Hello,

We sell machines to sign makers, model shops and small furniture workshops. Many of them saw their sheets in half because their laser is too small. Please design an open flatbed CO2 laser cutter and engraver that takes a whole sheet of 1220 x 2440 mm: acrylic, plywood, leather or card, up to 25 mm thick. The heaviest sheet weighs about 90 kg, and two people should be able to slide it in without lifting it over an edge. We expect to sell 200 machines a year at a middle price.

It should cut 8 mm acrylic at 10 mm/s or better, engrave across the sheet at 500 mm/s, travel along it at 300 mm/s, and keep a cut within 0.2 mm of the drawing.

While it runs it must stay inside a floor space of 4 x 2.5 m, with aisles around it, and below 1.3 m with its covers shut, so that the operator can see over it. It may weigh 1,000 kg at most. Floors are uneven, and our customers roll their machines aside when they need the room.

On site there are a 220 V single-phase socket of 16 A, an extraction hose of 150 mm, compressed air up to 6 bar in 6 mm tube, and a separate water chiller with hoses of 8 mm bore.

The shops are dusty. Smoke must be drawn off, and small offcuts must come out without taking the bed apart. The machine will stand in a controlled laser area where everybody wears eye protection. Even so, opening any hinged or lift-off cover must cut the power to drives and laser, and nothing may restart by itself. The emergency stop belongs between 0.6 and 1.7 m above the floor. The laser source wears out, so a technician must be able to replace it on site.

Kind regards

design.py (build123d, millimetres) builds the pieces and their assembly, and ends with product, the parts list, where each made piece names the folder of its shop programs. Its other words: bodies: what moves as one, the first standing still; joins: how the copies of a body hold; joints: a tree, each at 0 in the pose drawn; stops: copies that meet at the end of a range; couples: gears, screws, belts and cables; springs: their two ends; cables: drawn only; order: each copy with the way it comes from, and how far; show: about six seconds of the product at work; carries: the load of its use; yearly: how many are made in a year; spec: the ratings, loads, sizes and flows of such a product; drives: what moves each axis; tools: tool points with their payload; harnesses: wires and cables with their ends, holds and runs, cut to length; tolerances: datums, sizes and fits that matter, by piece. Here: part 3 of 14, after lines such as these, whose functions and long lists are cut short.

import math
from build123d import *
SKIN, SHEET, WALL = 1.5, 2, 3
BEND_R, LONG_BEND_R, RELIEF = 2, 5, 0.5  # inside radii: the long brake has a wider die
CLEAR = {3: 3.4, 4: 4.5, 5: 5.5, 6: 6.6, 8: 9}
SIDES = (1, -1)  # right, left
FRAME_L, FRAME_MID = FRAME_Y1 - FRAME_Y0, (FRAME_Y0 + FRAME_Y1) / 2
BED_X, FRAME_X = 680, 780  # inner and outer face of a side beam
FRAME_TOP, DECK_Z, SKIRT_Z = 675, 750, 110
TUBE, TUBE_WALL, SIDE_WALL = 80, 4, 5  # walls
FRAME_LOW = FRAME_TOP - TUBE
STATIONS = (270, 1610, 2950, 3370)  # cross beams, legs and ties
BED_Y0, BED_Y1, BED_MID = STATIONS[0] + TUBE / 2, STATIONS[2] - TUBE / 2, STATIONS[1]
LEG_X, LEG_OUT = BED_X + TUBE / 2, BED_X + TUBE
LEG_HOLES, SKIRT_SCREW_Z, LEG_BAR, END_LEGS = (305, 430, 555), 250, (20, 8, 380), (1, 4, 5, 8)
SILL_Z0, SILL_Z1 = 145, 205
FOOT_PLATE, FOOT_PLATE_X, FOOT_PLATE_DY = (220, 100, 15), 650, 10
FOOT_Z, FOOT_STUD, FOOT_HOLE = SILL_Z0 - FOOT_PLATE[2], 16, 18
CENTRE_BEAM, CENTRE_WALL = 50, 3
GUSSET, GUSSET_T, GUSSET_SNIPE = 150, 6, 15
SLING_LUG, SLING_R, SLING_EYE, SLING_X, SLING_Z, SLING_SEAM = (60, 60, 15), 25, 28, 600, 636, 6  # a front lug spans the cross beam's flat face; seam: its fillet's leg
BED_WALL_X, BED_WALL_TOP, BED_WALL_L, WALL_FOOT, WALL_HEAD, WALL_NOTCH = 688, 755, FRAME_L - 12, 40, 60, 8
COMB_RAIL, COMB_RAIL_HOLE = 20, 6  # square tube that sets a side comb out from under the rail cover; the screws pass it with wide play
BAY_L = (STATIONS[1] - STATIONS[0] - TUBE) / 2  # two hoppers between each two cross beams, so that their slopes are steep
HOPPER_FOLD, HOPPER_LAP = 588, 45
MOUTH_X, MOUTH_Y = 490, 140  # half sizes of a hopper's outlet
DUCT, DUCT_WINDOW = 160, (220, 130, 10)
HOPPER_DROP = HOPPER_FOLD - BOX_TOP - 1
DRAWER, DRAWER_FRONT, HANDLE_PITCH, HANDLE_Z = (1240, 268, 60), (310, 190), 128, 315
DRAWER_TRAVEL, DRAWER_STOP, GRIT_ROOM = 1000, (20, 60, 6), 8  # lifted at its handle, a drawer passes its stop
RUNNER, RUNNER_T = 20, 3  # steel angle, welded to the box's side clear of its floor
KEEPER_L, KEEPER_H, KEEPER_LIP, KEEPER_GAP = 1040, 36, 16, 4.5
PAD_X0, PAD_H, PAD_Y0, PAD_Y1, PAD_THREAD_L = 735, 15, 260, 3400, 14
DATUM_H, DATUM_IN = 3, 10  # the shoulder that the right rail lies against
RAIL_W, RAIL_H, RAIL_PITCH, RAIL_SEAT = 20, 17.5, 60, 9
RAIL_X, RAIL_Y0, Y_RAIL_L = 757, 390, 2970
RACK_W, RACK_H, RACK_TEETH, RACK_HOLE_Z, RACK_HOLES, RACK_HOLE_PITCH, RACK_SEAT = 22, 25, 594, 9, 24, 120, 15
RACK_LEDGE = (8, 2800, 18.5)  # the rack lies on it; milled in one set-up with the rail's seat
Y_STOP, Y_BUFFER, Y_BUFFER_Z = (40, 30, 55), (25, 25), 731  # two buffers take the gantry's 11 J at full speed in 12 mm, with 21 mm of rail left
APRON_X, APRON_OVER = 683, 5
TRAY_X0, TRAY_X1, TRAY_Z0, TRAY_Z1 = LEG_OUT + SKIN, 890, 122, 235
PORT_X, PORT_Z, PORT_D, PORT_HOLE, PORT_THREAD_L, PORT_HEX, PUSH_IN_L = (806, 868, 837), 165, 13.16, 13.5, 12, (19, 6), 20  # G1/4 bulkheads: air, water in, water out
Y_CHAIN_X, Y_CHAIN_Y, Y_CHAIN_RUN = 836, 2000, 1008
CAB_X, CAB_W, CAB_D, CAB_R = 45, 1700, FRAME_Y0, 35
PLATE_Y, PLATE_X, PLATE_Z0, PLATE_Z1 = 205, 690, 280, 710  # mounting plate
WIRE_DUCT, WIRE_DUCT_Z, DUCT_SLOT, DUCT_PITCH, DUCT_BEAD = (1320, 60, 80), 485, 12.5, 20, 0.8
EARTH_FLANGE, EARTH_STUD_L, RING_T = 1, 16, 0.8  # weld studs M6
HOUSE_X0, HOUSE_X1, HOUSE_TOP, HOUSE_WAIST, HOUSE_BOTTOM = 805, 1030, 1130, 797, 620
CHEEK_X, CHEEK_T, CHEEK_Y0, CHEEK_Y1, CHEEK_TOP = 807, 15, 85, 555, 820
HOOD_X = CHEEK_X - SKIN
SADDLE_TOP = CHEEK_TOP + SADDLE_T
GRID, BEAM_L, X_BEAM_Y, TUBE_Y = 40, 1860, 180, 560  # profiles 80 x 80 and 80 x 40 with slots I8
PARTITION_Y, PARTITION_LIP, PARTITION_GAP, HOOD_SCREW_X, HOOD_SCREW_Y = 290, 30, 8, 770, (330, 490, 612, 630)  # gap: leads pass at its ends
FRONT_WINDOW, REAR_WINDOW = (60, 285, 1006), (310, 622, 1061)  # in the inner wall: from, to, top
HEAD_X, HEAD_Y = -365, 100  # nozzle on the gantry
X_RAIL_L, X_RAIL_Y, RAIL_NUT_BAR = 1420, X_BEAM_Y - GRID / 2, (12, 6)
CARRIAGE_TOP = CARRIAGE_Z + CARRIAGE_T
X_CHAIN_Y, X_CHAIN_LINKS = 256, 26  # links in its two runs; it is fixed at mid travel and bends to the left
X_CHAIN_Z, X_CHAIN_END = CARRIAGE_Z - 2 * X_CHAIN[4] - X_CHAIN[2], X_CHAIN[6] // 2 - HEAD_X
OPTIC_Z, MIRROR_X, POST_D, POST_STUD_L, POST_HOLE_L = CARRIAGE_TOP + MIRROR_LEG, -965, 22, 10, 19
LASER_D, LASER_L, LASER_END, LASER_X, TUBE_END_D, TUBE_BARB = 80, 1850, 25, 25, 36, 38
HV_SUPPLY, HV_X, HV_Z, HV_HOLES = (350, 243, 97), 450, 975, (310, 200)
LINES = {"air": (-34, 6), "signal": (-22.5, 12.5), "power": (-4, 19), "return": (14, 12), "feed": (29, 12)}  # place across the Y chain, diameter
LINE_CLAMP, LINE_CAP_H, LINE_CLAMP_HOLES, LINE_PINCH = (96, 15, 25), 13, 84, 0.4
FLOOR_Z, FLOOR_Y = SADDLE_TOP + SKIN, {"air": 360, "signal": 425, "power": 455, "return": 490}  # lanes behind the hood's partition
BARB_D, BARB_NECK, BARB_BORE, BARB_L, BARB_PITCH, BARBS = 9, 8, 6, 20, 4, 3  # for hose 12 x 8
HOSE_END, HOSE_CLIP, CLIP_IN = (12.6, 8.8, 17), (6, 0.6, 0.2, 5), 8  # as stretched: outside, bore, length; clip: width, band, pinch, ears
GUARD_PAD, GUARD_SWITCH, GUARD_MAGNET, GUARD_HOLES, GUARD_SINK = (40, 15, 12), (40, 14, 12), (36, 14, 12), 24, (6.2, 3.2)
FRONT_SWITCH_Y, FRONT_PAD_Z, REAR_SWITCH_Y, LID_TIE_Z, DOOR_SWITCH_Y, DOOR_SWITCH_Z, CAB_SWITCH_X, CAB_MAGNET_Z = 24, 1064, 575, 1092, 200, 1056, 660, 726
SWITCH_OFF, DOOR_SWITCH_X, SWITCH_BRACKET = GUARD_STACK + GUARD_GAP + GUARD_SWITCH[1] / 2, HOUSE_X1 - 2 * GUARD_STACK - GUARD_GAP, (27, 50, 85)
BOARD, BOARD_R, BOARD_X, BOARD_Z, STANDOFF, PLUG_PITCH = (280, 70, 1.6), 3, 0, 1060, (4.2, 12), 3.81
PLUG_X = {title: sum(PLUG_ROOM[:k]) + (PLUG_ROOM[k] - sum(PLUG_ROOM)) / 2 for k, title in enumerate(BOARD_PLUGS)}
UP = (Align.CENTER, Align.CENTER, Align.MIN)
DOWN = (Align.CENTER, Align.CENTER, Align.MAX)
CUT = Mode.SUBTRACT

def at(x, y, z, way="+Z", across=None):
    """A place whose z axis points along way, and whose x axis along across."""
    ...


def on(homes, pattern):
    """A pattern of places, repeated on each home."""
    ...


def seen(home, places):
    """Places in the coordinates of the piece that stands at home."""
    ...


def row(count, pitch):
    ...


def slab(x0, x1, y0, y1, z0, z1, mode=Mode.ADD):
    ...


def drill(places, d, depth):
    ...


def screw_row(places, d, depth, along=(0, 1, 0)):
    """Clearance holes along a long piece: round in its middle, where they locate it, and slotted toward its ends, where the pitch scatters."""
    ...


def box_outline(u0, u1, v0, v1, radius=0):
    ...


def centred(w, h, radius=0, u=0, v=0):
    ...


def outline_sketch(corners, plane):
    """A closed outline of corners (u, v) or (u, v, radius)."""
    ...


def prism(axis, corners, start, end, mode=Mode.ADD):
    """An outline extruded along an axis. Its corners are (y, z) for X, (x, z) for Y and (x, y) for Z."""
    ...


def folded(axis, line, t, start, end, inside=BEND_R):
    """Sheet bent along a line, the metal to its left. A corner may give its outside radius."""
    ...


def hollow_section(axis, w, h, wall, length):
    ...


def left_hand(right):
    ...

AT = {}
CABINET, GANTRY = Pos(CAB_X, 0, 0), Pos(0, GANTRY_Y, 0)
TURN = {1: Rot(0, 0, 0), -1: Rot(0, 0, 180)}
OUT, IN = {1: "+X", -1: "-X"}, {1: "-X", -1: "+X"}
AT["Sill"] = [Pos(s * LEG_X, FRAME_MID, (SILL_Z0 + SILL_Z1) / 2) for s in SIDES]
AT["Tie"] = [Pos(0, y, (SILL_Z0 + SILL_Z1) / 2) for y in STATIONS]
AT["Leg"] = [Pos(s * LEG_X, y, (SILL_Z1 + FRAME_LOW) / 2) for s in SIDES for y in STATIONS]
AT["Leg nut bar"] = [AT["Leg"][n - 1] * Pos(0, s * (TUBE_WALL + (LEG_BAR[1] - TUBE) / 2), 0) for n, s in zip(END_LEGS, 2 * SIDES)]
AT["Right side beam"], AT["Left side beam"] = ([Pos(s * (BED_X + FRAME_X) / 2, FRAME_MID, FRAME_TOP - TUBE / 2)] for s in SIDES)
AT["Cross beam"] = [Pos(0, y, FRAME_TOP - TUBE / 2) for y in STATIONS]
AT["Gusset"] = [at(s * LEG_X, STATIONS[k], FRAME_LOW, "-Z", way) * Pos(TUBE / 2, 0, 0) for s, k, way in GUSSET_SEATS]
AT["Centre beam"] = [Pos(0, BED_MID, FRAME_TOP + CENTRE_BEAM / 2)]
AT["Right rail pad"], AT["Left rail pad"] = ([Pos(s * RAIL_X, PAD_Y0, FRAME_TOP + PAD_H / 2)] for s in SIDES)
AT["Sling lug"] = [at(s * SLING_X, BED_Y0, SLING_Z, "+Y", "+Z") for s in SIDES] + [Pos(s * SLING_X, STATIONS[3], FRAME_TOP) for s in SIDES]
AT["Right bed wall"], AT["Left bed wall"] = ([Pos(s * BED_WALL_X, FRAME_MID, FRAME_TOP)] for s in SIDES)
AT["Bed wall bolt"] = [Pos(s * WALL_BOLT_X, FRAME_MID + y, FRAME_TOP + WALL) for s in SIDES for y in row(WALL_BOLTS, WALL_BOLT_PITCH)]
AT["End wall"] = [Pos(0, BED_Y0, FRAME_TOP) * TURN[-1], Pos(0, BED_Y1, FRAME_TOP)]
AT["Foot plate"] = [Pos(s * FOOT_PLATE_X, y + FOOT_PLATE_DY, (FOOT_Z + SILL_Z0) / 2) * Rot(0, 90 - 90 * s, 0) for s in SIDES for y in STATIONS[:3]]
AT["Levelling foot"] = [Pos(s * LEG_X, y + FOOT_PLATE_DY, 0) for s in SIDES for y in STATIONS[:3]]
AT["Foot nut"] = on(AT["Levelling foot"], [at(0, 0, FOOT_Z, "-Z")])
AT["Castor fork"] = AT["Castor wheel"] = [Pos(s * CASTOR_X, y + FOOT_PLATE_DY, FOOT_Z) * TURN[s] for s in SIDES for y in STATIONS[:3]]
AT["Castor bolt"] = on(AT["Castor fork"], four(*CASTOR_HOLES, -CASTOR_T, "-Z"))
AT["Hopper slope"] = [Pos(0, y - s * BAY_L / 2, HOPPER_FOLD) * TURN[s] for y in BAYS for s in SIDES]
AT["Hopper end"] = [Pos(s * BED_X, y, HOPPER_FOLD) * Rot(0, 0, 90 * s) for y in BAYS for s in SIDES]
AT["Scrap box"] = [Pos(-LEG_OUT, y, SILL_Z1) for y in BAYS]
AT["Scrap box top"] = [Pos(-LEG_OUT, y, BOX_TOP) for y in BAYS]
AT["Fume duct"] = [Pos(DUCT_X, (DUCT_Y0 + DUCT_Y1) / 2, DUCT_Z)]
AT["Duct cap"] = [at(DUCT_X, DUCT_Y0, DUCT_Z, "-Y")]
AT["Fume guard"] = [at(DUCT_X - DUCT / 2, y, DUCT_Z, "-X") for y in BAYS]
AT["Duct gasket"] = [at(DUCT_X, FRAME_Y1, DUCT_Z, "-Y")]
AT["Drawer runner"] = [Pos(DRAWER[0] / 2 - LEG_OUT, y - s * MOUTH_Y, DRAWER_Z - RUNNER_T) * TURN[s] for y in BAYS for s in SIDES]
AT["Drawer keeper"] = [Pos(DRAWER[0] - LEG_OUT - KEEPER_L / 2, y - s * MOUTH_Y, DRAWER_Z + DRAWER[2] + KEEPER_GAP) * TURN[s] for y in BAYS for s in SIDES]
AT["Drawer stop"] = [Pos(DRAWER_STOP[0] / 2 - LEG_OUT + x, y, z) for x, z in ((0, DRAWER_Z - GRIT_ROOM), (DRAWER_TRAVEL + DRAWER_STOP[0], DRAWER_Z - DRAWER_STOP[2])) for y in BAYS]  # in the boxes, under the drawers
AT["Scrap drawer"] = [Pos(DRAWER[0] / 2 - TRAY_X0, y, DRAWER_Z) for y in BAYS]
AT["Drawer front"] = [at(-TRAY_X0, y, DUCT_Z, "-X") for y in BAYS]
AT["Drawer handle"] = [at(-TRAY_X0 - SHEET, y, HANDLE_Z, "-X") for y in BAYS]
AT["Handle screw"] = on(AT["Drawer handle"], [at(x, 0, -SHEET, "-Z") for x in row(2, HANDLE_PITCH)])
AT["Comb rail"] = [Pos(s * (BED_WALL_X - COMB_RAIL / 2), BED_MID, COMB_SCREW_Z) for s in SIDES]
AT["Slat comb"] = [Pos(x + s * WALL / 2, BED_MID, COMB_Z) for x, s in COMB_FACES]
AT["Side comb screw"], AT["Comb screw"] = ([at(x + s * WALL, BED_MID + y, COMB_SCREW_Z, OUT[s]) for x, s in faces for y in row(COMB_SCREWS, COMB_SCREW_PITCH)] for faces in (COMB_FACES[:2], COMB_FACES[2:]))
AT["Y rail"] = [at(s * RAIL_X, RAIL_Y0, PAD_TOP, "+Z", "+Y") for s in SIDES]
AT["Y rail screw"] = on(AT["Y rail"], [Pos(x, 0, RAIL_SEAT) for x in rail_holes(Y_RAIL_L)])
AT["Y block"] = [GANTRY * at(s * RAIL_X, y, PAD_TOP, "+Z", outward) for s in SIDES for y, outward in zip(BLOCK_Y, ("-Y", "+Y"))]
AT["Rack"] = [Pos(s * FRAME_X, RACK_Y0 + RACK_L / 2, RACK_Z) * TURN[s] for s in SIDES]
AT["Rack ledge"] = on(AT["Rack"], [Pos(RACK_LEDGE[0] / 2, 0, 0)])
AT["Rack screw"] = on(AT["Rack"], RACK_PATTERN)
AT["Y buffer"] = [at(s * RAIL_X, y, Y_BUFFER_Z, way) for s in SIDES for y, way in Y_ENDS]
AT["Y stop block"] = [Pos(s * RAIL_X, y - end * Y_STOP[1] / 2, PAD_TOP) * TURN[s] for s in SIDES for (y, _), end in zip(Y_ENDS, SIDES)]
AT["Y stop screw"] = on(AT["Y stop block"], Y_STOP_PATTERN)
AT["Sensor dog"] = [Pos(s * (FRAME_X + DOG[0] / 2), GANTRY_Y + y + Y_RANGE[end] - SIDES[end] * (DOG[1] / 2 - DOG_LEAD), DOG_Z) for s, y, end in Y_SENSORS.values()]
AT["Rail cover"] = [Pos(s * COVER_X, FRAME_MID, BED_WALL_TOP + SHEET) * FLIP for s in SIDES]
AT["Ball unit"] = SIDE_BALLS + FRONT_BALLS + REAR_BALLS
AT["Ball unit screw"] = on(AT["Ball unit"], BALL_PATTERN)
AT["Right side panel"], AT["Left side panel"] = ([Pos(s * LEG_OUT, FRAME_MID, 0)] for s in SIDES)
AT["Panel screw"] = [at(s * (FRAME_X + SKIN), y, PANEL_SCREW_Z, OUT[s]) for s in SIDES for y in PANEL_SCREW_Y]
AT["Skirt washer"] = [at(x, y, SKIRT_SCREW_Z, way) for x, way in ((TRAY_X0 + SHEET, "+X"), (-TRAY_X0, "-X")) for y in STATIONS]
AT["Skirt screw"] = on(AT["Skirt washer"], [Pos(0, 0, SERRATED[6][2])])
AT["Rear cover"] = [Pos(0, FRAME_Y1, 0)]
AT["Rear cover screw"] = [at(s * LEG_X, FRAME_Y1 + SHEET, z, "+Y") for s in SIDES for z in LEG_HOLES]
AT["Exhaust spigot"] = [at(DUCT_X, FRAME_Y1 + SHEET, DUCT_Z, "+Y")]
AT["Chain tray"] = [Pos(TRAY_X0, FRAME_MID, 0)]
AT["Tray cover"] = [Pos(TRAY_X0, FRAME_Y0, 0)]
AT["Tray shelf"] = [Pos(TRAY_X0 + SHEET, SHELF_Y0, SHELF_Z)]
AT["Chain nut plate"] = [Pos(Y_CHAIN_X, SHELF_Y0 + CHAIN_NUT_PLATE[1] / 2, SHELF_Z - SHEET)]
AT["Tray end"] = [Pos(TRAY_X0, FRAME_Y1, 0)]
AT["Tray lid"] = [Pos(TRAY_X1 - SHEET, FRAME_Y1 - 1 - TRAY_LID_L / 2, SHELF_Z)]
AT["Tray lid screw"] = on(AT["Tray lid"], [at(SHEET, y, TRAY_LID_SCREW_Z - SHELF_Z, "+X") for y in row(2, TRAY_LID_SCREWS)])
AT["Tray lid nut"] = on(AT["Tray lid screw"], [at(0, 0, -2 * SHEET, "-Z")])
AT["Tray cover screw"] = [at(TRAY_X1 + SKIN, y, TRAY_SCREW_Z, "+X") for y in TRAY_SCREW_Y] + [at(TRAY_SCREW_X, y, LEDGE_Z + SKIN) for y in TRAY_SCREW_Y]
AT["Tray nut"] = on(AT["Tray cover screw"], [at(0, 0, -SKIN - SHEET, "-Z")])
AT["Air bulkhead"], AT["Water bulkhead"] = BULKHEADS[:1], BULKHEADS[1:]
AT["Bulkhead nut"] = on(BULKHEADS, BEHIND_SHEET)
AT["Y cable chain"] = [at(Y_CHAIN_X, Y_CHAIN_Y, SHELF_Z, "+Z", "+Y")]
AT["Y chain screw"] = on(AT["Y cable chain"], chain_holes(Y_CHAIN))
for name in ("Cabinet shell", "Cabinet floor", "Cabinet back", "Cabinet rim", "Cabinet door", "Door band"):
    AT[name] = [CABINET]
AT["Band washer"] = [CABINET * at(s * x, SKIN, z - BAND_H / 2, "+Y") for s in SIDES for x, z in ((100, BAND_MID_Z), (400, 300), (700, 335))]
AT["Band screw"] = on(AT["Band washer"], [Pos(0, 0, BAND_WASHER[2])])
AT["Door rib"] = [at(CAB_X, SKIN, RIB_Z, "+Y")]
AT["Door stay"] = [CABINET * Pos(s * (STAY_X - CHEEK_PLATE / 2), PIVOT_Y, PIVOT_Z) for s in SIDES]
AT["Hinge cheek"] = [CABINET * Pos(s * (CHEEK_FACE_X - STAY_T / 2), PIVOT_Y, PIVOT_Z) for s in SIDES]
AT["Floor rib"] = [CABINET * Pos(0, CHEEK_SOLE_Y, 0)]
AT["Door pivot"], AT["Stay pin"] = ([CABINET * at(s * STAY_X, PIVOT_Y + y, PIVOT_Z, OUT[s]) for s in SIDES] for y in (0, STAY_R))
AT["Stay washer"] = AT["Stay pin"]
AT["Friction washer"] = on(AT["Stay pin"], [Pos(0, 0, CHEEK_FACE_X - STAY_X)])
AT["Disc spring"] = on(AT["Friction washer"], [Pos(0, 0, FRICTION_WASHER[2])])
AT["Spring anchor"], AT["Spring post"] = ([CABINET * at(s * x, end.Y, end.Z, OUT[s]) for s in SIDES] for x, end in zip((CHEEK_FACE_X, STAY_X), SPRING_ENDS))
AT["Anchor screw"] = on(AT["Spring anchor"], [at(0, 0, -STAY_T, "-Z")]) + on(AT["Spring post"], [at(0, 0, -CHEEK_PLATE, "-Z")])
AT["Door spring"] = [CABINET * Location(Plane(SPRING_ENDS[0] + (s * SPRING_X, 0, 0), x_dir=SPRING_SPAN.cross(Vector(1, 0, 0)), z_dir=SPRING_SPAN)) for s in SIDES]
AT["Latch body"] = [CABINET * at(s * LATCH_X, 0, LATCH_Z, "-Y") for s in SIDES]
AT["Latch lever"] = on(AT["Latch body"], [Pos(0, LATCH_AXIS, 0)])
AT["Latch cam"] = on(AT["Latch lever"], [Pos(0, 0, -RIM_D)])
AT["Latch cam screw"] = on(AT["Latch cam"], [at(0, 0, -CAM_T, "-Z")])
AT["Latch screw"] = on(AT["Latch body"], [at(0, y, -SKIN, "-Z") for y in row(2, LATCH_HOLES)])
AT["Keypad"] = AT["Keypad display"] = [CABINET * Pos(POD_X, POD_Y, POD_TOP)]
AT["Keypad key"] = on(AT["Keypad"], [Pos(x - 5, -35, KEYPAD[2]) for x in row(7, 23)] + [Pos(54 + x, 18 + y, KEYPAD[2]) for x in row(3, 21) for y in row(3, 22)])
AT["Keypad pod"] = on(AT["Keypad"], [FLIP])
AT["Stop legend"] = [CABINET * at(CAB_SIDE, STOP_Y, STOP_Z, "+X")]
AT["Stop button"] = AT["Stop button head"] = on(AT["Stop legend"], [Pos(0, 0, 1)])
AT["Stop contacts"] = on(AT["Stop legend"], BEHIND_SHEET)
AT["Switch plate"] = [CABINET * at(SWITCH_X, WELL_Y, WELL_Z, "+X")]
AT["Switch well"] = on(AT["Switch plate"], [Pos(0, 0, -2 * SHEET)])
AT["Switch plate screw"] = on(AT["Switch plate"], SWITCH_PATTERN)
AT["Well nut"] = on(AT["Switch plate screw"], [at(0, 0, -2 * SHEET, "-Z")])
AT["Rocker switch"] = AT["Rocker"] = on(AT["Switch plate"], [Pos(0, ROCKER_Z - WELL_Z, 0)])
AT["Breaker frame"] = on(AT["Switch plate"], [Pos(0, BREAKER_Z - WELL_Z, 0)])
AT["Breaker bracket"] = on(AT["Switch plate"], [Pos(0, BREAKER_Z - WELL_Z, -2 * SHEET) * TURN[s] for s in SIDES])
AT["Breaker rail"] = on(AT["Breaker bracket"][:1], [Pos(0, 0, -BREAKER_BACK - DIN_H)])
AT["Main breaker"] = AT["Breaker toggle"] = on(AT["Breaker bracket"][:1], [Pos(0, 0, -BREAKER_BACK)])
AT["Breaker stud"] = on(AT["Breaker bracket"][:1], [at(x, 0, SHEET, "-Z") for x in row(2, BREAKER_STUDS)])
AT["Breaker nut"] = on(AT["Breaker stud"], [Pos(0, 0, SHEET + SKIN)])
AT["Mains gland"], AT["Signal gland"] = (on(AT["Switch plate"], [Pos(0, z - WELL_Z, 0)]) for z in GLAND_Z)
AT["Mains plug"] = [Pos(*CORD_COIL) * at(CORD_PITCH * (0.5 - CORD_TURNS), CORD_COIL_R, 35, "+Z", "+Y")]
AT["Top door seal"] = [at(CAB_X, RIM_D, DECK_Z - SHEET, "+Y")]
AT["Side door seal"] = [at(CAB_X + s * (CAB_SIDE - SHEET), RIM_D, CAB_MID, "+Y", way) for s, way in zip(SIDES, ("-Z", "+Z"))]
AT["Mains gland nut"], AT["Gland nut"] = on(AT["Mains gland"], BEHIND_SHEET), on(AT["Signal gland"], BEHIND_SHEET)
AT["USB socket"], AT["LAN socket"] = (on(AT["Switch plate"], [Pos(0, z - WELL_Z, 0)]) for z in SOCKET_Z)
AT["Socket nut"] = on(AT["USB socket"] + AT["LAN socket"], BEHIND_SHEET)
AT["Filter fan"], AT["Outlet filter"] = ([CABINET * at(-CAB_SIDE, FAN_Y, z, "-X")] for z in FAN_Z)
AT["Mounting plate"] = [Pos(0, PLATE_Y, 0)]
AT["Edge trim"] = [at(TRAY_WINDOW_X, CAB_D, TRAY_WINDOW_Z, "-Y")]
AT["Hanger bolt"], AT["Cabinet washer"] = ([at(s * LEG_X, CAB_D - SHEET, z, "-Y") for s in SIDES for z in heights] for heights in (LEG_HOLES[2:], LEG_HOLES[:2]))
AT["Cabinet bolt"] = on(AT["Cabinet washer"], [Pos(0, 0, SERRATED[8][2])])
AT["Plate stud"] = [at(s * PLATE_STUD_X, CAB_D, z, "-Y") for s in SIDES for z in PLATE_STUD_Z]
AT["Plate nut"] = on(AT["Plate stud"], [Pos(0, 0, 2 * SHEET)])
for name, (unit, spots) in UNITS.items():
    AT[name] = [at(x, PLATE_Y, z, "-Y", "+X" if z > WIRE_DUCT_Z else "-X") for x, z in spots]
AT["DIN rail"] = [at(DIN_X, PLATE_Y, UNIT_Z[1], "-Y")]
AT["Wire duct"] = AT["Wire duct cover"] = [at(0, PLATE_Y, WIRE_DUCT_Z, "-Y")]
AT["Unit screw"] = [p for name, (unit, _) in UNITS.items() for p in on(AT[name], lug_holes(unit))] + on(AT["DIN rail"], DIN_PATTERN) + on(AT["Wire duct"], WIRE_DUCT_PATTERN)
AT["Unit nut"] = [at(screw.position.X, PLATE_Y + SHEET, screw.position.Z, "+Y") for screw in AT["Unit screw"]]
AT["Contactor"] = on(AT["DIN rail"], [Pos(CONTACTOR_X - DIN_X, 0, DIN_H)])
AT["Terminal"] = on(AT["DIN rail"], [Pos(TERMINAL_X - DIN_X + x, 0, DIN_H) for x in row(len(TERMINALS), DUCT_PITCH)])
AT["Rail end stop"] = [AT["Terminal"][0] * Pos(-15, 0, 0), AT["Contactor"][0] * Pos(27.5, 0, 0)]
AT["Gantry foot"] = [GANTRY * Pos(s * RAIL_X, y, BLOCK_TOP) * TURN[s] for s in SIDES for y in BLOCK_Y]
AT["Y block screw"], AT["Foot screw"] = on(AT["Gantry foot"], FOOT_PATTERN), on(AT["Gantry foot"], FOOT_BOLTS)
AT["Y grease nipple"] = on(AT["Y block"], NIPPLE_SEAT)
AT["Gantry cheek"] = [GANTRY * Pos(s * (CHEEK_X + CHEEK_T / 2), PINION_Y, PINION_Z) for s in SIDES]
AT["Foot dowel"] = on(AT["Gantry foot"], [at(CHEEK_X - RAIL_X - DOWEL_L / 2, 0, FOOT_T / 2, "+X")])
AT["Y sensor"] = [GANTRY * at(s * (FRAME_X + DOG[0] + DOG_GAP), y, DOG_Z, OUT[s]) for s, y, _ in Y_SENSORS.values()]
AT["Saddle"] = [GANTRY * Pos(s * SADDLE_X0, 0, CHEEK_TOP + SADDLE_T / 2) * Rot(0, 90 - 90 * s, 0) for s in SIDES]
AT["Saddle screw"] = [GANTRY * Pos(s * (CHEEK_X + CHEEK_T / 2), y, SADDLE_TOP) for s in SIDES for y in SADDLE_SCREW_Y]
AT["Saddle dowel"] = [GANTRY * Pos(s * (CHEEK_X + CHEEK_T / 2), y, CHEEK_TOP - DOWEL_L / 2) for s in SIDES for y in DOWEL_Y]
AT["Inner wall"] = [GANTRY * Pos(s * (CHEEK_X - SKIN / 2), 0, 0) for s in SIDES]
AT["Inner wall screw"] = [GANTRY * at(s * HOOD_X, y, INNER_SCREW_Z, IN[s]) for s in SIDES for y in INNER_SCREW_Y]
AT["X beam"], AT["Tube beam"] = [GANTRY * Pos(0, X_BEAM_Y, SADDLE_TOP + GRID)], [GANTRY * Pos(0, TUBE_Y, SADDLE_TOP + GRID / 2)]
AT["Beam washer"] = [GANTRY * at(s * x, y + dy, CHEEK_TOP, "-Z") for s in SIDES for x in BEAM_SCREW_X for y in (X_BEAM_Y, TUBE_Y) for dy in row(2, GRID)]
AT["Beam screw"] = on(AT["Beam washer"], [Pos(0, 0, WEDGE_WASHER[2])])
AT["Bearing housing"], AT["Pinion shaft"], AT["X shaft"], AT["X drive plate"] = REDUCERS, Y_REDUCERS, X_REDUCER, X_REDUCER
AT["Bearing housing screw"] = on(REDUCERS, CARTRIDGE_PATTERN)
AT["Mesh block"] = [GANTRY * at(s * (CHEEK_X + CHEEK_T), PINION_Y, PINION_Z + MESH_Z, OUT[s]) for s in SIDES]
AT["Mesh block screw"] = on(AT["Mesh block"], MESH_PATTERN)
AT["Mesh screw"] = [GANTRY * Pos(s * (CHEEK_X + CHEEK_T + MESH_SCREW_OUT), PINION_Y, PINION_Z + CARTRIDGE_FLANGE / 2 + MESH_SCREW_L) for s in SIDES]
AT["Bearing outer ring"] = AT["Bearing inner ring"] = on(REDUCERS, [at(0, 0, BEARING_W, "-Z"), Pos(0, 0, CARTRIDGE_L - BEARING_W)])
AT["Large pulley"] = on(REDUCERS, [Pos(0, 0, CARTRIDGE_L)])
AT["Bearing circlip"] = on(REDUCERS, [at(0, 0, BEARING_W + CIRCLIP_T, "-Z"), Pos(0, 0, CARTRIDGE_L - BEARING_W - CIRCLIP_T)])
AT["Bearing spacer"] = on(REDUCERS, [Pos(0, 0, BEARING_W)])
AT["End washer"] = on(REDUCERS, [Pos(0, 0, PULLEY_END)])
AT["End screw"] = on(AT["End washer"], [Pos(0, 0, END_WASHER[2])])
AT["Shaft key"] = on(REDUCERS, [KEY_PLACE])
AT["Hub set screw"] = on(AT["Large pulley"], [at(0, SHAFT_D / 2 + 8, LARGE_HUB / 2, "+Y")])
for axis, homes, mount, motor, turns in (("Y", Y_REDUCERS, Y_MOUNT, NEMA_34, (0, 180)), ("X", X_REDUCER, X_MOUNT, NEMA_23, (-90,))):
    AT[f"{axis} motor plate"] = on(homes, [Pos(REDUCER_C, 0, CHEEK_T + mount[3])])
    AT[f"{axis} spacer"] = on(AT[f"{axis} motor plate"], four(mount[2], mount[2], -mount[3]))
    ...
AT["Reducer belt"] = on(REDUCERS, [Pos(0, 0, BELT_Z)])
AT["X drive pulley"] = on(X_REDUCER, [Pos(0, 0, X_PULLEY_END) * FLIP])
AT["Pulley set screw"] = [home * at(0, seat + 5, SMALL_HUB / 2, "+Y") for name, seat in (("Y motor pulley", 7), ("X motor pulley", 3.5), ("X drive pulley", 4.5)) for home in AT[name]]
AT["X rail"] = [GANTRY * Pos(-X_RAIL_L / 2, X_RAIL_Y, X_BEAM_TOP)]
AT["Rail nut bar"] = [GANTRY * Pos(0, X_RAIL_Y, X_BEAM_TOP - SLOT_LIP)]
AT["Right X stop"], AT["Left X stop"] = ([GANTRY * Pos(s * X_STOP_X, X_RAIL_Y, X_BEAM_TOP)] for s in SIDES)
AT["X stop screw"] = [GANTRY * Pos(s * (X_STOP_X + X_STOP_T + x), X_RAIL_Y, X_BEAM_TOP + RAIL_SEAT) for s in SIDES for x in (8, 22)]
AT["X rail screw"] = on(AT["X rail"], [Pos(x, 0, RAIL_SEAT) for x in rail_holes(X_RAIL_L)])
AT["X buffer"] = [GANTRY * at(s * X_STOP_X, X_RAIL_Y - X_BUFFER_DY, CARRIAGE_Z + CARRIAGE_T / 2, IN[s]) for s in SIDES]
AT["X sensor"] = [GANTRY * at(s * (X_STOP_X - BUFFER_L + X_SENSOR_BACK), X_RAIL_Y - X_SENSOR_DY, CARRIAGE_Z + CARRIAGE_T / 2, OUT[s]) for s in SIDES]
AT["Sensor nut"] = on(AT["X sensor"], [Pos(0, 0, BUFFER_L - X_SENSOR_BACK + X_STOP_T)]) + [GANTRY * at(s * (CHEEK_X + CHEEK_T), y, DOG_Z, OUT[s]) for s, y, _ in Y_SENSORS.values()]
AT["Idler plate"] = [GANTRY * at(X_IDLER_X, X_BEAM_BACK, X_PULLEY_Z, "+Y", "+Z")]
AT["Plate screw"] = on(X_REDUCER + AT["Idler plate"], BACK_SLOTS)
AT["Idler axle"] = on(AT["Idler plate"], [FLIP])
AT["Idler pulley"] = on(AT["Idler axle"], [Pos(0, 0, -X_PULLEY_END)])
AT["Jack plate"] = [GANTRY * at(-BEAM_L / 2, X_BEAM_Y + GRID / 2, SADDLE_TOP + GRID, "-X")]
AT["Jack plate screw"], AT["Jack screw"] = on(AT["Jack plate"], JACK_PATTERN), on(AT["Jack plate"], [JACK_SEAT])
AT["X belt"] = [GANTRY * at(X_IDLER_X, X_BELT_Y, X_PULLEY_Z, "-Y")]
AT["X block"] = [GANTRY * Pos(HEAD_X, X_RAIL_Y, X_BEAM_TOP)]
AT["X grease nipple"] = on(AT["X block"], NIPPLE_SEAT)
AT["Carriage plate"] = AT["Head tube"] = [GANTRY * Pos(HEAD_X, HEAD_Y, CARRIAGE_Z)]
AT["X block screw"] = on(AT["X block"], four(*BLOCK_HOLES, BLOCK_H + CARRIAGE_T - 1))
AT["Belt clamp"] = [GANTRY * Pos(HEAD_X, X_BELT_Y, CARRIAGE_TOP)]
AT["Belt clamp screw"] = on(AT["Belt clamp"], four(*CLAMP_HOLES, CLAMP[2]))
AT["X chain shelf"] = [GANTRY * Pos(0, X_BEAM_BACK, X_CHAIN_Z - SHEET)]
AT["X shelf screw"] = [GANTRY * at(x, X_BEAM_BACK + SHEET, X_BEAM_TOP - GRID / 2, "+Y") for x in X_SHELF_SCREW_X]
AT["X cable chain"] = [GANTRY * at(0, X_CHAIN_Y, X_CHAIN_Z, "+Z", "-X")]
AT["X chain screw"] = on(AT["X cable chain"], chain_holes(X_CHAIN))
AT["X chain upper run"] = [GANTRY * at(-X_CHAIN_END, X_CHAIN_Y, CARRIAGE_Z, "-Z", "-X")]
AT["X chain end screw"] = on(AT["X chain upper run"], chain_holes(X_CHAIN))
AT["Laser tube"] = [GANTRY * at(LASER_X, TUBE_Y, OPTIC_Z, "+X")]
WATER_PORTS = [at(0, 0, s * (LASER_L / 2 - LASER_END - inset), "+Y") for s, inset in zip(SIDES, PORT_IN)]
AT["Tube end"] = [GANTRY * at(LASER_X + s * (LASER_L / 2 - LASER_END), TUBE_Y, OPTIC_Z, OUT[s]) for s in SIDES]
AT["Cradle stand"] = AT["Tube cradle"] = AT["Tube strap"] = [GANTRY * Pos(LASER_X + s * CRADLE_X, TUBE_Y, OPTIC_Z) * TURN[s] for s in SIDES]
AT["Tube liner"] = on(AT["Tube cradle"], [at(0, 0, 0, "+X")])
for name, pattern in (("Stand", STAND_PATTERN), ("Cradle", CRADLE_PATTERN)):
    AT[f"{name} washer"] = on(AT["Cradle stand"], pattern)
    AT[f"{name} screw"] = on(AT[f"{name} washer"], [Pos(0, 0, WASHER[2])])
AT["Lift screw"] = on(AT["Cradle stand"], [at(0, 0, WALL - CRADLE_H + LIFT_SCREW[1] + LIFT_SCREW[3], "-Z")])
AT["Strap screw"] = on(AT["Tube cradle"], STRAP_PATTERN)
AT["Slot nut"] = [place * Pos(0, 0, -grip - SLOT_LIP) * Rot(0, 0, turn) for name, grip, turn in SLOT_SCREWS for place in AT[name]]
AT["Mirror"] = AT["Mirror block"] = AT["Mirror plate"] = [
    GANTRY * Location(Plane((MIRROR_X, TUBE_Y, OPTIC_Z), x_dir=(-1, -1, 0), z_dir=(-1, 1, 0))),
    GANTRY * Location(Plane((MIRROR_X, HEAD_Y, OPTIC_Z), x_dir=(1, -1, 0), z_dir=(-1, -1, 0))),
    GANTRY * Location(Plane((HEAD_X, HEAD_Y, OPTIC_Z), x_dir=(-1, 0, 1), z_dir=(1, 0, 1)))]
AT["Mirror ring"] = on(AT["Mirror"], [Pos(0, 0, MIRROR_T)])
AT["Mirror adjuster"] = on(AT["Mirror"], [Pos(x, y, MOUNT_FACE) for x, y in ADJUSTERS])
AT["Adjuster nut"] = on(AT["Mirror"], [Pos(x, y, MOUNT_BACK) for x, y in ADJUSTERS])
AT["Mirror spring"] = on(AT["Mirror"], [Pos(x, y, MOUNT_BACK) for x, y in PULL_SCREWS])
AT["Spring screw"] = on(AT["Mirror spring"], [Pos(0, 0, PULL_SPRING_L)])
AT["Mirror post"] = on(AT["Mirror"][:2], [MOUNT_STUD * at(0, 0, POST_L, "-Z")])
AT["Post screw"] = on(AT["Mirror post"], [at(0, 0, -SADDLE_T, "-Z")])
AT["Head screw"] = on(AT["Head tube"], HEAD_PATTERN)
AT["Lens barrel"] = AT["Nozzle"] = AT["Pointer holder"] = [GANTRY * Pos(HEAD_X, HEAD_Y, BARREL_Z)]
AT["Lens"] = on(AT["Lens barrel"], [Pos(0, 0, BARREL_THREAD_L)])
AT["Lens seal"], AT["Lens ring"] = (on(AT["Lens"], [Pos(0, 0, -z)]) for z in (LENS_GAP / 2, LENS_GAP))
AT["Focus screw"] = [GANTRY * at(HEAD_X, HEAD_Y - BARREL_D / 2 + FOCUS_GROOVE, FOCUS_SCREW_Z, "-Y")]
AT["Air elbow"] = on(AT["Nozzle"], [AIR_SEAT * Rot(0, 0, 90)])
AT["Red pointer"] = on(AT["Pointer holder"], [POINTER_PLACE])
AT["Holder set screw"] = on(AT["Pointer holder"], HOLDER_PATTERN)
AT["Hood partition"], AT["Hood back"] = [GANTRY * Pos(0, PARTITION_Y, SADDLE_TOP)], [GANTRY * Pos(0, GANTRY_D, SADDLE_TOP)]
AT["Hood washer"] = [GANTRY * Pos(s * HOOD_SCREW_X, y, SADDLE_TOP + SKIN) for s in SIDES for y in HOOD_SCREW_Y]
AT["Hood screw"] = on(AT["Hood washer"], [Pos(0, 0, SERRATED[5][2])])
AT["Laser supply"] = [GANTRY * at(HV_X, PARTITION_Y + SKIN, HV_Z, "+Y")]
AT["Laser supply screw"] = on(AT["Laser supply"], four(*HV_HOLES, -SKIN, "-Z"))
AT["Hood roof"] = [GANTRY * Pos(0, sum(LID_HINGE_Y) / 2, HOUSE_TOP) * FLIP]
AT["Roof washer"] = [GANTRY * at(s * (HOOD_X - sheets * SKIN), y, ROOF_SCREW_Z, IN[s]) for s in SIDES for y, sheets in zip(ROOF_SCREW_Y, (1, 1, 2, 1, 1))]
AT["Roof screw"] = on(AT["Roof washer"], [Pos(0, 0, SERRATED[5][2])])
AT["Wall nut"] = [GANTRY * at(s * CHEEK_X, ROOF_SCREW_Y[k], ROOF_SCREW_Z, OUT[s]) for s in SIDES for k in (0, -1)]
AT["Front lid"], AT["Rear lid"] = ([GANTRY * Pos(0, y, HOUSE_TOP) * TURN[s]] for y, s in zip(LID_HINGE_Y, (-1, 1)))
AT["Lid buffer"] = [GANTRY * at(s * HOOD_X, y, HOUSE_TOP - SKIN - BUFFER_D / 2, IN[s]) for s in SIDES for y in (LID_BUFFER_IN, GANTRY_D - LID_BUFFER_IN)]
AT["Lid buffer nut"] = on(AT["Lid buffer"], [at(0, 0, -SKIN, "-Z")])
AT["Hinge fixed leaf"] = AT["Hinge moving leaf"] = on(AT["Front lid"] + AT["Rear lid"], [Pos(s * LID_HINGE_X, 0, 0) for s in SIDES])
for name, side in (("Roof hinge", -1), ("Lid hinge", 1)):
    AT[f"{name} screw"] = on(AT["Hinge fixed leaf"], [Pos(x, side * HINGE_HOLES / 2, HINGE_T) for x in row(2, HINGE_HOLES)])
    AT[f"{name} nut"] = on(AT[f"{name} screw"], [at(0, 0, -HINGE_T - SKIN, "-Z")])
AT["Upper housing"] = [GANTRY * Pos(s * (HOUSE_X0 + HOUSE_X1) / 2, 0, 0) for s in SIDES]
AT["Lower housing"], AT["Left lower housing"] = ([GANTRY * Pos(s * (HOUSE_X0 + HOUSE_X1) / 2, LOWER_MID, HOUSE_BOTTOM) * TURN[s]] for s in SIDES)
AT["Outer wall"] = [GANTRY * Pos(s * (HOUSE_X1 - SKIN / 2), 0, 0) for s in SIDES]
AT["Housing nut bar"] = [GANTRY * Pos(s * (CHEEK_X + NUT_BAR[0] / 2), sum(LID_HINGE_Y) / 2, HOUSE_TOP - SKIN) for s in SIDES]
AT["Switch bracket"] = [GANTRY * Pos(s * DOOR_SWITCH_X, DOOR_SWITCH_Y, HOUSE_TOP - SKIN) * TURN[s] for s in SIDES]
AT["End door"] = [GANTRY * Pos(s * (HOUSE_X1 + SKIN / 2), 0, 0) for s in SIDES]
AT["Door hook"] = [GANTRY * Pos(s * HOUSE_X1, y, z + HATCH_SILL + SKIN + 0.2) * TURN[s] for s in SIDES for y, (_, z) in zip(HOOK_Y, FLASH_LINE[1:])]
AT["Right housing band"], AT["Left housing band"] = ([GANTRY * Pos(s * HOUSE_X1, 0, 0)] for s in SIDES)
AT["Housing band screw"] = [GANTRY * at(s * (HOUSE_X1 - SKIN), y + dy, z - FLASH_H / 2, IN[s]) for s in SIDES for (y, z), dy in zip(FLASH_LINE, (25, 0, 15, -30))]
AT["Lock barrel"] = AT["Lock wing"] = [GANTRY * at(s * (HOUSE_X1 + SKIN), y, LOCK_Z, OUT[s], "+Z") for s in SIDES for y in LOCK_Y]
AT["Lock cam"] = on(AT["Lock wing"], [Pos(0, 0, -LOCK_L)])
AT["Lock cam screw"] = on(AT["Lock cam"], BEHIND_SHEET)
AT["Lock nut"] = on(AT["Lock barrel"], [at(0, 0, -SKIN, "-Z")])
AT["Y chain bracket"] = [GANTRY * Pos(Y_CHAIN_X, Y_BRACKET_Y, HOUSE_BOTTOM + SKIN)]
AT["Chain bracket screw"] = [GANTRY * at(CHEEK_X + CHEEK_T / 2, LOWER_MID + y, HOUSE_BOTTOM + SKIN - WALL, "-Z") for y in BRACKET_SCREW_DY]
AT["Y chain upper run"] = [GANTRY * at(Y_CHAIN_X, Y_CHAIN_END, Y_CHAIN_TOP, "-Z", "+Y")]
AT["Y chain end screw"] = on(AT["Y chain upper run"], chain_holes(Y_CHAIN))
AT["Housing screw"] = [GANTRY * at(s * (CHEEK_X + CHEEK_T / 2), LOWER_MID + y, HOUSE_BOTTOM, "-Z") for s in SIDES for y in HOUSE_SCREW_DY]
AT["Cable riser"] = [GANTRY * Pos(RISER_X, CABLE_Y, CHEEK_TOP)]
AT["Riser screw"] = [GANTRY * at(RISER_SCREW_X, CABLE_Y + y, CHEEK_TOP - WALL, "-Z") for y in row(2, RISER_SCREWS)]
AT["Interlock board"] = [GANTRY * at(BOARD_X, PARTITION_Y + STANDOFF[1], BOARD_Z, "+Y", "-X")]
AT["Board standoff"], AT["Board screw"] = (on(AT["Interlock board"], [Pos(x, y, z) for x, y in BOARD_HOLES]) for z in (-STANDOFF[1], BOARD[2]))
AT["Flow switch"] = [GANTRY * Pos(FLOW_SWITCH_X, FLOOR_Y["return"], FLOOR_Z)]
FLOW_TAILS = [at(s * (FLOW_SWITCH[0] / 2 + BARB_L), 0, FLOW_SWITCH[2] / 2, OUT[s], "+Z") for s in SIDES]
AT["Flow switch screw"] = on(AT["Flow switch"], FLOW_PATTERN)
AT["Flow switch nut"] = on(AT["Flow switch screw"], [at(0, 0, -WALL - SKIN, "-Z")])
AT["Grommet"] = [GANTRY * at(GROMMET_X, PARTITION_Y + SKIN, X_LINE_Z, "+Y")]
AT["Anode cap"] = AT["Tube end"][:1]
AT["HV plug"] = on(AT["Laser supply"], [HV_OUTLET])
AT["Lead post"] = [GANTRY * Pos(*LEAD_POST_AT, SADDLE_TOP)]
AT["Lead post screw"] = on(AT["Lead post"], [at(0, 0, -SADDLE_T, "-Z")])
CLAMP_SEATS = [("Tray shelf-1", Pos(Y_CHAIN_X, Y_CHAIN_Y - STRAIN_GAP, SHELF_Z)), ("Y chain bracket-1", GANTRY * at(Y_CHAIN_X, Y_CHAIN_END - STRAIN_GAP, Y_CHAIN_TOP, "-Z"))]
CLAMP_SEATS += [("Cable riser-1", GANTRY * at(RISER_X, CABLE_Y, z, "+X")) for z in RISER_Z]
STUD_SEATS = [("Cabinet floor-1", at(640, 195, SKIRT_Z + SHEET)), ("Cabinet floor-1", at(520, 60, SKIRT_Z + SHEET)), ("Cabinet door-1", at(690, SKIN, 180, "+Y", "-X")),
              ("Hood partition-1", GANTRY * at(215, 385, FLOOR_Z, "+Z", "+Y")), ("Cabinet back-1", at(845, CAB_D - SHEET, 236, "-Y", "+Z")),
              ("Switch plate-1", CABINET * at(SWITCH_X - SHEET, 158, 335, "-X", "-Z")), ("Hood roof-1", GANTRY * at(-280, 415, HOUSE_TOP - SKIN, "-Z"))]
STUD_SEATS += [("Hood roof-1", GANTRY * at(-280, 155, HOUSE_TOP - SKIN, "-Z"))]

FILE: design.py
STUD_SEATS += [(f"{name}-{k + 1}", GANTRY * at(s * x, y, z, IN[s], "-Z")) for name, x, y, z in (("Outer wall", HOUSE_X1 - SKIN, 290, 850), ("End door", HOUSE_X1, 200, 900)) for k, s in enumerate(SIDES)]
LID_STUD_SEATS = [(lid_copy, GANTRY * at(-130, y, HOUSE_TOP - SKIN, "-Z", "-X")) for lid_copy, y in (("Rear lid-1", 480), ("Front lid-1", 90))]
PAD_SEATS = [(f"Switch bracket-{k + 1}", GANTRY * at(s * DOOR_SWITCH_X, DOOR_SWITCH_Y, DOOR_SWITCH_Z, OUT[s])) for k, s in enumerate(SIDES)]
PAD_SEATS += [("Inner wall-2", GANTRY * at(-HOOD_X, y, z - SWITCH_OFF, "+X", way)) for y, z, way in ((FRONT_SWITCH_Y, FRONT_PAD_Z, "+Y"), (REAR_SWITCH_Y, HOUSE_TOP - SKIN, "-Y"))]
PAD_SEATS += [("Cabinet shell-1", at(CAB_SWITCH_X, SKIN + SWITCH_OFF, DECK_Z - SHEET, "-Z"))]
DOOR_MAGNET_SEATS = [(f"End door-{k + 1}", GANTRY * at(s * HOUSE_X1, DOOR_SWITCH_Y, DOOR_SWITCH_Z, IN[s])) for k, s in enumerate(SIDES)] + [("Cabinet door-1", at(CAB_SWITCH_X, SKIN, CAB_MAGNET_Z, "+Y"))]
LID_MAGNET_SEATS = [(lid_copy, GANTRY * at(GUARD_PAD[2] + GUARD_SWITCH[2] / 2 - HOOD_X, y, z, "-Z", "+Y"))
                    for lid_copy, y, z in (("Front lid-1", SKIN + GUARD_PAD[0] / 2, FRONT_PAD_Z), ("Rear lid-1", REAR_SWITCH_Y, HOUSE_TOP - SKIN))]
TAIL_SEATS = [(f"Water bulkhead-{n}", home * at(0, 0, -PORT_THREAD_L - BARB_L, "-Z", "-Y")) for n, home in enumerate(AT["Water bulkhead"], 1)]
TAIL_SEATS += [("Flow switch-1", tip) for tip in on(AT["Flow switch"], FLOW_TAILS)] + [("Laser tube-1", port * Pos(0, 0, TUBE_BARB)) for port in on(AT["Laser tube"], WATER_PORTS)]
TAILS = ("feed bulkhead", "return bulkhead", "flow switch outlet", "flow switch inlet", "tube inlet", "tube outlet")

TIES = {  # a line runs along the x axis of its mounts
    **{key: [("Cabinet back-1", at(x, CAB_D - SHEET, z, "-Y", "+Z")) for z in zs] for key, x, zs in (("keypad", 760, (530, 640)), ("socket", 760, (420, 345)), ("cord earth", 790, (350, 440)))},
    "duct mouth": [("Mounting plate-1", at(675, PLATE_Y, WIRE_DUCT_Z + 18, "-Y"))],
    "cabinet earth": [("Mounting plate-1", at(675, PLATE_Y, 370, "-Y", "+Z")), ("Cabinet back-1", at(675, CAB_D - SHEET, 200, "-Y", "+Z"))],
    **{f"tray {line}": [("Chain tray-1", at(x, y, TRAY_Z0 + SHEET, "+Z", "+Y")) for y in (450, 950, 1450)] for line, x in (("signal", 795), ("power", Y_CHAIN_X + LINES["power"][0]))},
    **{f"floor {line}": [("Hood partition-1", GANTRY * at(x, FLOOR_Y[line], FLOOR_Z, "+Z", "-X")) for x in xs]
       for line, xs in (("air", (700, 210)), ("signal", (700, 565, 430, 295, 160, -160, -295, -430, -565, -700)), ("power", (700, 330, 0, -350, -700)), ("return", (700, 340, -20, -380, -700)))},
    "floor board": [("Hood partition-1", GANTRY * at(BOARD_X - PLUG_X[title], FLOOR_Y["air"], FLOOR_Z, "+Z", "-Y")) for title in ("controller", "left door")],
    "board": [("Hood partition-1", GANTRY * at(BOARD_X - PLUG_X[title], PARTITION_Y + SKIN, 925, "+Y", "+Z")) for title in ("controller", "left door", "pointer")],
    "laser": [("Hood partition-1", GANTRY * at(175, PARTITION_Y + SKIN, HV_Z - 22, "+Y"))],
    "cathode": [("Tube beam-1", GANTRY * at(x, TUBE_Y - GRID, SADDLE_TOP + GRID / 2, "-Y")) for x in (-780, -450, -120, 170)],
    "y sensor": [(f"Saddle-{k + 1}", GANTRY * at(s * 935, 260, CHEEK_TOP, "-Z", "+Y")) for k, s in enumerate(SIDES)],
    "x sensor": [(f"Inner wall-{k + 1}", GANTRY * at(s * HOOD_X, 205, OPTIC_Z + 40, IN[s])) for k, s in enumerate(SIDES)],
    "door": [("Saddle-1", GANTRY * at(880, FLOOR_Y["signal"], SADDLE_TOP)), ("Inner wall-2", GANTRY * at(-CHEEK_X, (FRONT_WINDOW[1] + REAR_WINDOW[0]) / 2, 1010, "-X", "-Z"))],
    "lid": [("Inner wall-2", GANTRY * at(-HOOD_X, y, LID_TIE_Z, "+X", way)) for y, way in ((200, "+Y"), (340, "+Y"), (470, "-Y"))],
    "x chain": [("X chain shelf-1", GANTRY * at(42, X_CHAIN_Y, X_CHAIN_Z, "+Z", "-X"))],
    "carriage": [("Carriage plate-1", GANTRY * at(HEAD_X + x, y, CARRIAGE_TOP, "+Z", way)) for x, y, way in ((10, 232, "-X"), (-30, X_RAIL_Y, "+Y"))]}
TIE_SEATS = [seat for seats in TIES.values() for seat in seats]
LINE_CLAMP_PATTERN = [Pos(x, 0, LINE_CLAMP[2] + LINE_CAP_H) for x in row(2, LINE_CLAMP_HOLES)]
GUARD_PATTERN = [Pos(x, 0, GUARD_SWITCH[2] - GUARD_SINK[1]) for x in row(2, GUARD_HOLES)]
GUARD_SOCKET = at(GUARD_SWITCH[0] / 2, 0, GUARD_SWITCH[2] / 2, "+X")
ON_PAD, ON_RING, CARRIER = [Pos(0, 0, GUARD_PAD[2])], [Pos(0, 0, EARTH_FLANGE + RING_T)], {}
for seats, patterns in ((CLAMP_SEATS, {"Line clamp": [Pos()], "Line clamp cap": [Pos()], "Line clamp screw": LINE_CLAMP_PATTERN}),
                        (STUD_SEATS, {"Earth stud": [Pos()], "Earth nut": ON_RING}), (LID_STUD_SEATS, {"Lid earth stud": [Pos()], "Lid earth nut": ON_RING}),
                        (PAD_SEATS + DOOR_MAGNET_SEATS, {"Switch pad": [Pos()]}), (LID_MAGNET_SEATS, {"Lid pad": [Pos()]}), (PAD_SEATS, {"Guard switch": ON_PAD, "Guard switch screw": on(ON_PAD, GUARD_PATTERN)}),
                        (DOOR_MAGNET_SEATS[:2] + LID_MAGNET_SEATS + DOOR_MAGNET_SEATS[2:], {"Guard magnet": ON_PAD, "Magnet screw": on(ON_PAD, GUARD_PATTERN)}),
                        (TIE_SEATS, {"Tie mount": [Pos()]}), (TAIL_SEATS, {"Hose end": [Pos()], "Hose clip": [Pos(0, 0, -CLIP_IN)]})):
    for name, pattern in patterns.items():
        AT[name] = on([place for _, place in seats], pattern)
        CARRIER |= {f"{name}-{k + 1}": seats[k // len(pattern)][0] for k in range(len(AT[name]))}


def holes(piece, screw, first=0, last=None):
    """Where those copies of a screw stand on the first copy of a piece."""
    return seen(AT[piece][0], AT[screw][first:last])


# ================================================================ Frame weldment
def make_sill():
    with BuildPart() as sill:
        hollow_section("Y", TUBE, SILL_Z1 - SILL_Z0, TUBE_WALL, FRAME_L)
        drill([at(0, y + FOOT_PLATE_DY - FRAME_MID, (SILL_Z0 - SILL_Z1) / 2, "-Z") for y in STATIONS[:3]], FOOT_HOLE, 2 * TUBE_WALL)  # room for the feet's studs
    return sill.part


def make_tie():
    with BuildPart() as tie:
        hollow_section("X", TUBE, SILL_Z1 - SILL_Z0, TUBE_WALL, 2 * BED_X)
    return tie.part


def make_leg():
    middle = (SILL_Z1 + FRAME_LOW) / 2
    with BuildPart() as leg:
        hollow_section("Z", TUBE, TUBE, TUBE_WALL, FRAME_LOW - SILL_Z1)
        drill([TURN[s] * at(0, TUBE / 2, z - middle, "+Y") for s in SIDES for z in LEG_HOLES], CLEAR[8], 2 * TUBE_WALL)
        drill([TURN[s] * at(TUBE / 2, 0, SKIRT_SCREW_Z - middle, "+X") for s in SIDES], 6, 2 * TUBE_WALL)  # M6: side panel
    return leg.part


def make_leg_nut_bar():
    """Welded into an end leg from both its mouths, it takes the screws of the cabinet or the rear cover."""
    with BuildPart() as bar:
        Box(*LEG_BAR)
        drill([at(0, LEG_BAR[1] / 2, z - (SILL_Z1 + FRAME_LOW) / 2, "+Y") for z in LEG_HOLES], 8, LEG_BAR[1])
    return bar.part


def make_right_side_beam():
    with BuildPart() as beam:
        hollow_section("Y", FRAME_X - BED_X, TUBE, SIDE_WALL, FRAME_L)
        drill(holes("Right side beam", "Panel screw"), 5, 2 * SIDE_WALL)
        drill(holes("Right side beam", "Bed wall bolt"), 6, WALL + 2 * SIDE_WALL)
    return beam.part


def make_left_side_beam():
    return left_hand(make_right_side_beam())


def make_cross_beam():
    with BuildPart() as beam:
        hollow_section("X", TUBE, TUBE, TUBE_WALL, 2 * BED_X)
    return beam.part


def make_centre_beam():
    with BuildPart() as beam:
        hollow_section("Y", CENTRE_BEAM, CENTRE_BEAM, CENTRE_WALL, BED_Y1 - BED_Y0)
        drill(holes("Centre beam", "Comb screw"), 4, 3 * CENTRE_WALL)
    return beam.part


def make_gusset():
    """Its corner is sniped to clear the weld of leg and beam."""
    with BuildPart() as gusset:
        prism("Y", [(GUSSET_SNIPE, 0), (GUSSET, 0), (GUSSET, GUSSET_SNIPE), (GUSSET_SNIPE, GUSSET), (0, GUSSET), (0, GUSSET_SNIPE)], *row(2, GUSSET_T))
    return gusset.part


def rail_pad(datum):
    with BuildPart() as pad:
        slab(PAD_X0 - RAIL_X, FRAME_X - RAIL_X, 0, PAD_Y1 - PAD_Y0, -PAD_H / 2, PAD_H / 2)
        if datum:
            slab(PAD_X0 - RAIL_X, -RAIL_W / 2, RAIL_Y0 + DATUM_IN - PAD_Y0, RAIL_Y0 + Y_RAIL_L - DATUM_IN - PAD_Y0, PAD_H / 2, PAD_H / 2 + DATUM_H)
        drill(holes("Right rail pad", "Y rail screw", 0, len(AT["Y rail screw"]) // 2), 5, RAIL_SEAT + PAD_H)  # rail bed 20
        drill(holes("Right rail pad", "Rack screw", 0, RACK_HOLES), 6, RACK_SEAT + PAD_THREAD_L)
        drill(holes("Right rail pad", "Y stop screw", 0, 4), 8, Y_STOP[2] + PAD_H)
    return pad.part


def make_right_rail_pad():
    return rail_pad(datum=True)


def make_left_rail_pad():
    return left_hand(rail_pad(datum=False))


def make_rack_ledge():
    with BuildPart() as ledge:
        Box(*RACK_LEDGE, align=DOWN)
    return ledge.part


def make_sling_lug():
    wide, high, thick = SLING_LUG
    with BuildPart() as lug:
        prism("Y", [(-wide / 2, 0), (wide / 2, 0), (wide / 2, high, SLING_R), (-wide / 2, high, SLING_R)], -thick / 2, thick / 2)
        drill([at(0, thick / 2, high / 2, "+Y")], SLING_EYE, thick)
    return lug.part


def make_right_bed_wall():
    high = BED_WALL_TOP - FRAME_TOP
    with BuildPart() as wall:
        folded("Y", [(WALL_HEAD, high), (0, high), (0, 0), (WALL_FOOT, 0)], WALL, *row(2, BED_WALL_L), LONG_BEND_R)
        drill(holes("Right bed wall", "Side comb screw") + holes("Right bed wall", "Ball unit screw"), 4, COMB_RAIL + 3 * WALL)
        screw_row(holes("Right bed wall", "Bed wall bolt"), CLEAR[6], WALL)
    return wall.part


def make_left_bed_wall():
    return left_hand(make_right_bed_wall())


def make_end_wall():
    high = DECK_Z - SHEET - FRAME_TOP
    with BuildPart() as wall:
        folded("X", [(WALL_HEAD, high), (0, high), (0, 0), (WALL_FOOT, 0)], WALL, -BED_WALL_X, BED_WALL_X)
        for s in SIDES:  # the rail covers' lips pass here
            slab(s * APRON_X, s * BED_WALL_X, 0, WALL_HEAD, high - WALL_NOTCH, high, CUT)
        drill(holes("End wall", "Ball unit screw"), 4, 3 * WALL)
    return wall.part


def make_foot_plate():
    long, wide, thick = FOOT_PLATE
    with BuildPart() as plate:
        prism("Z", centred(long, wide, 5), -thick / 2, thick / 2)
        drill(holes("Foot plate", "Foot nut", 0, 1), FOOT_STUD, thick)
        drill(holes("Foot plate", "Castor bolt", 0, 4), 8, 2 * thick)
    return plate.part


def hopper_plate(top, mouth, run, trim, lugs=()):
    """A hopper wall: its lap stands against a beam or the next hopper's lap on y = 0, its slope falls toward +y and narrows from top to mouth."""
    slope = Plane((0, 0, 0), x_dir=(1, 0, 0), z_dir=(0, HOPPER_DROP, run))
    long = math.hypot(run, HOPPER_DROP)
    with BuildPart() as plate:
        folded("X", [(0, HOPPER_LAP), (0, 0), (run, -HOPPER_DROP)], SHEET, SHEET - top, top - SHEET)
        for s in SIDES:
            extrude(outline_sketch([(s * (top - trim), 0), (s * (mouth - trim), long), (s * (top + 1), long), (s * (top + 1), -1)], slope), amount=3 * SHEET, both=True, mode=CUT)
        for x in lugs:  # the lap is notched round a sling lug and its seam
            prism("Y", box_outline(*(x + dx for dx in row(2, SLING_LUG[2] + 2 * SLING_SEAM)), SLING_Z - SLING_LUG[0] / 2 - SHEET - HOPPER_FOLD, 2 * HOPPER_LAP, 2), 0, SHEET, CUT)
    return plate.part


def make_hopper_slope():
    return hopper_plate(BED_X, MOUTH_X, BAY_L / 2 - MOUTH_Y, 2.5, (-SLING_X, SLING_X))


def make_hopper_end():
    return hopper_plate(BAY_L / 2, MOUTH_Y, BED_X - MOUTH_X, 2)


def make_scrap_box():
    half = MOUTH_Y + SHEET
    with BuildPart() as box:
        folded("X", [(-half, DUCT + 1), (-half, 0), (half, 0), (half, DUCT + 1)], SHEET, 0, LEG_OUT + MOUTH_X + SHEET)
    return box.part


def make_scrap_box_top():
    with BuildPart() as top:
        slab(0, LEG_OUT - MOUTH_X, -MOUTH_Y, MOUTH_Y, 1 - SHEET, 1)
    return top.part


def make_drawer_runner():
    with BuildPart() as runner:
        prism("X", [(0, 0), (RUNNER, 0), (RUNNER, RUNNER_T), (RUNNER_T, RUNNER_T), (RUNNER_T, RUNNER), (0, RUNNER)], *row(2, DRAWER[0]))
    return runner.part


def make_drawer_keeper():
    """It sheds grit into the drawer, and holds the drawer's end down when that is pulled out."""
    with BuildPart() as keeper:
        folded("X", [(0, KEEPER_H), (0, KEEPER_LIP), (KEEPER_LIP, 0)], SHEET, *row(2, KEEPER_L))
    return keeper.part


def make_drawer_stop():
    with BuildPart() as stop:
        Box(*DRAWER_STOP, align=UP)
    return stop.part
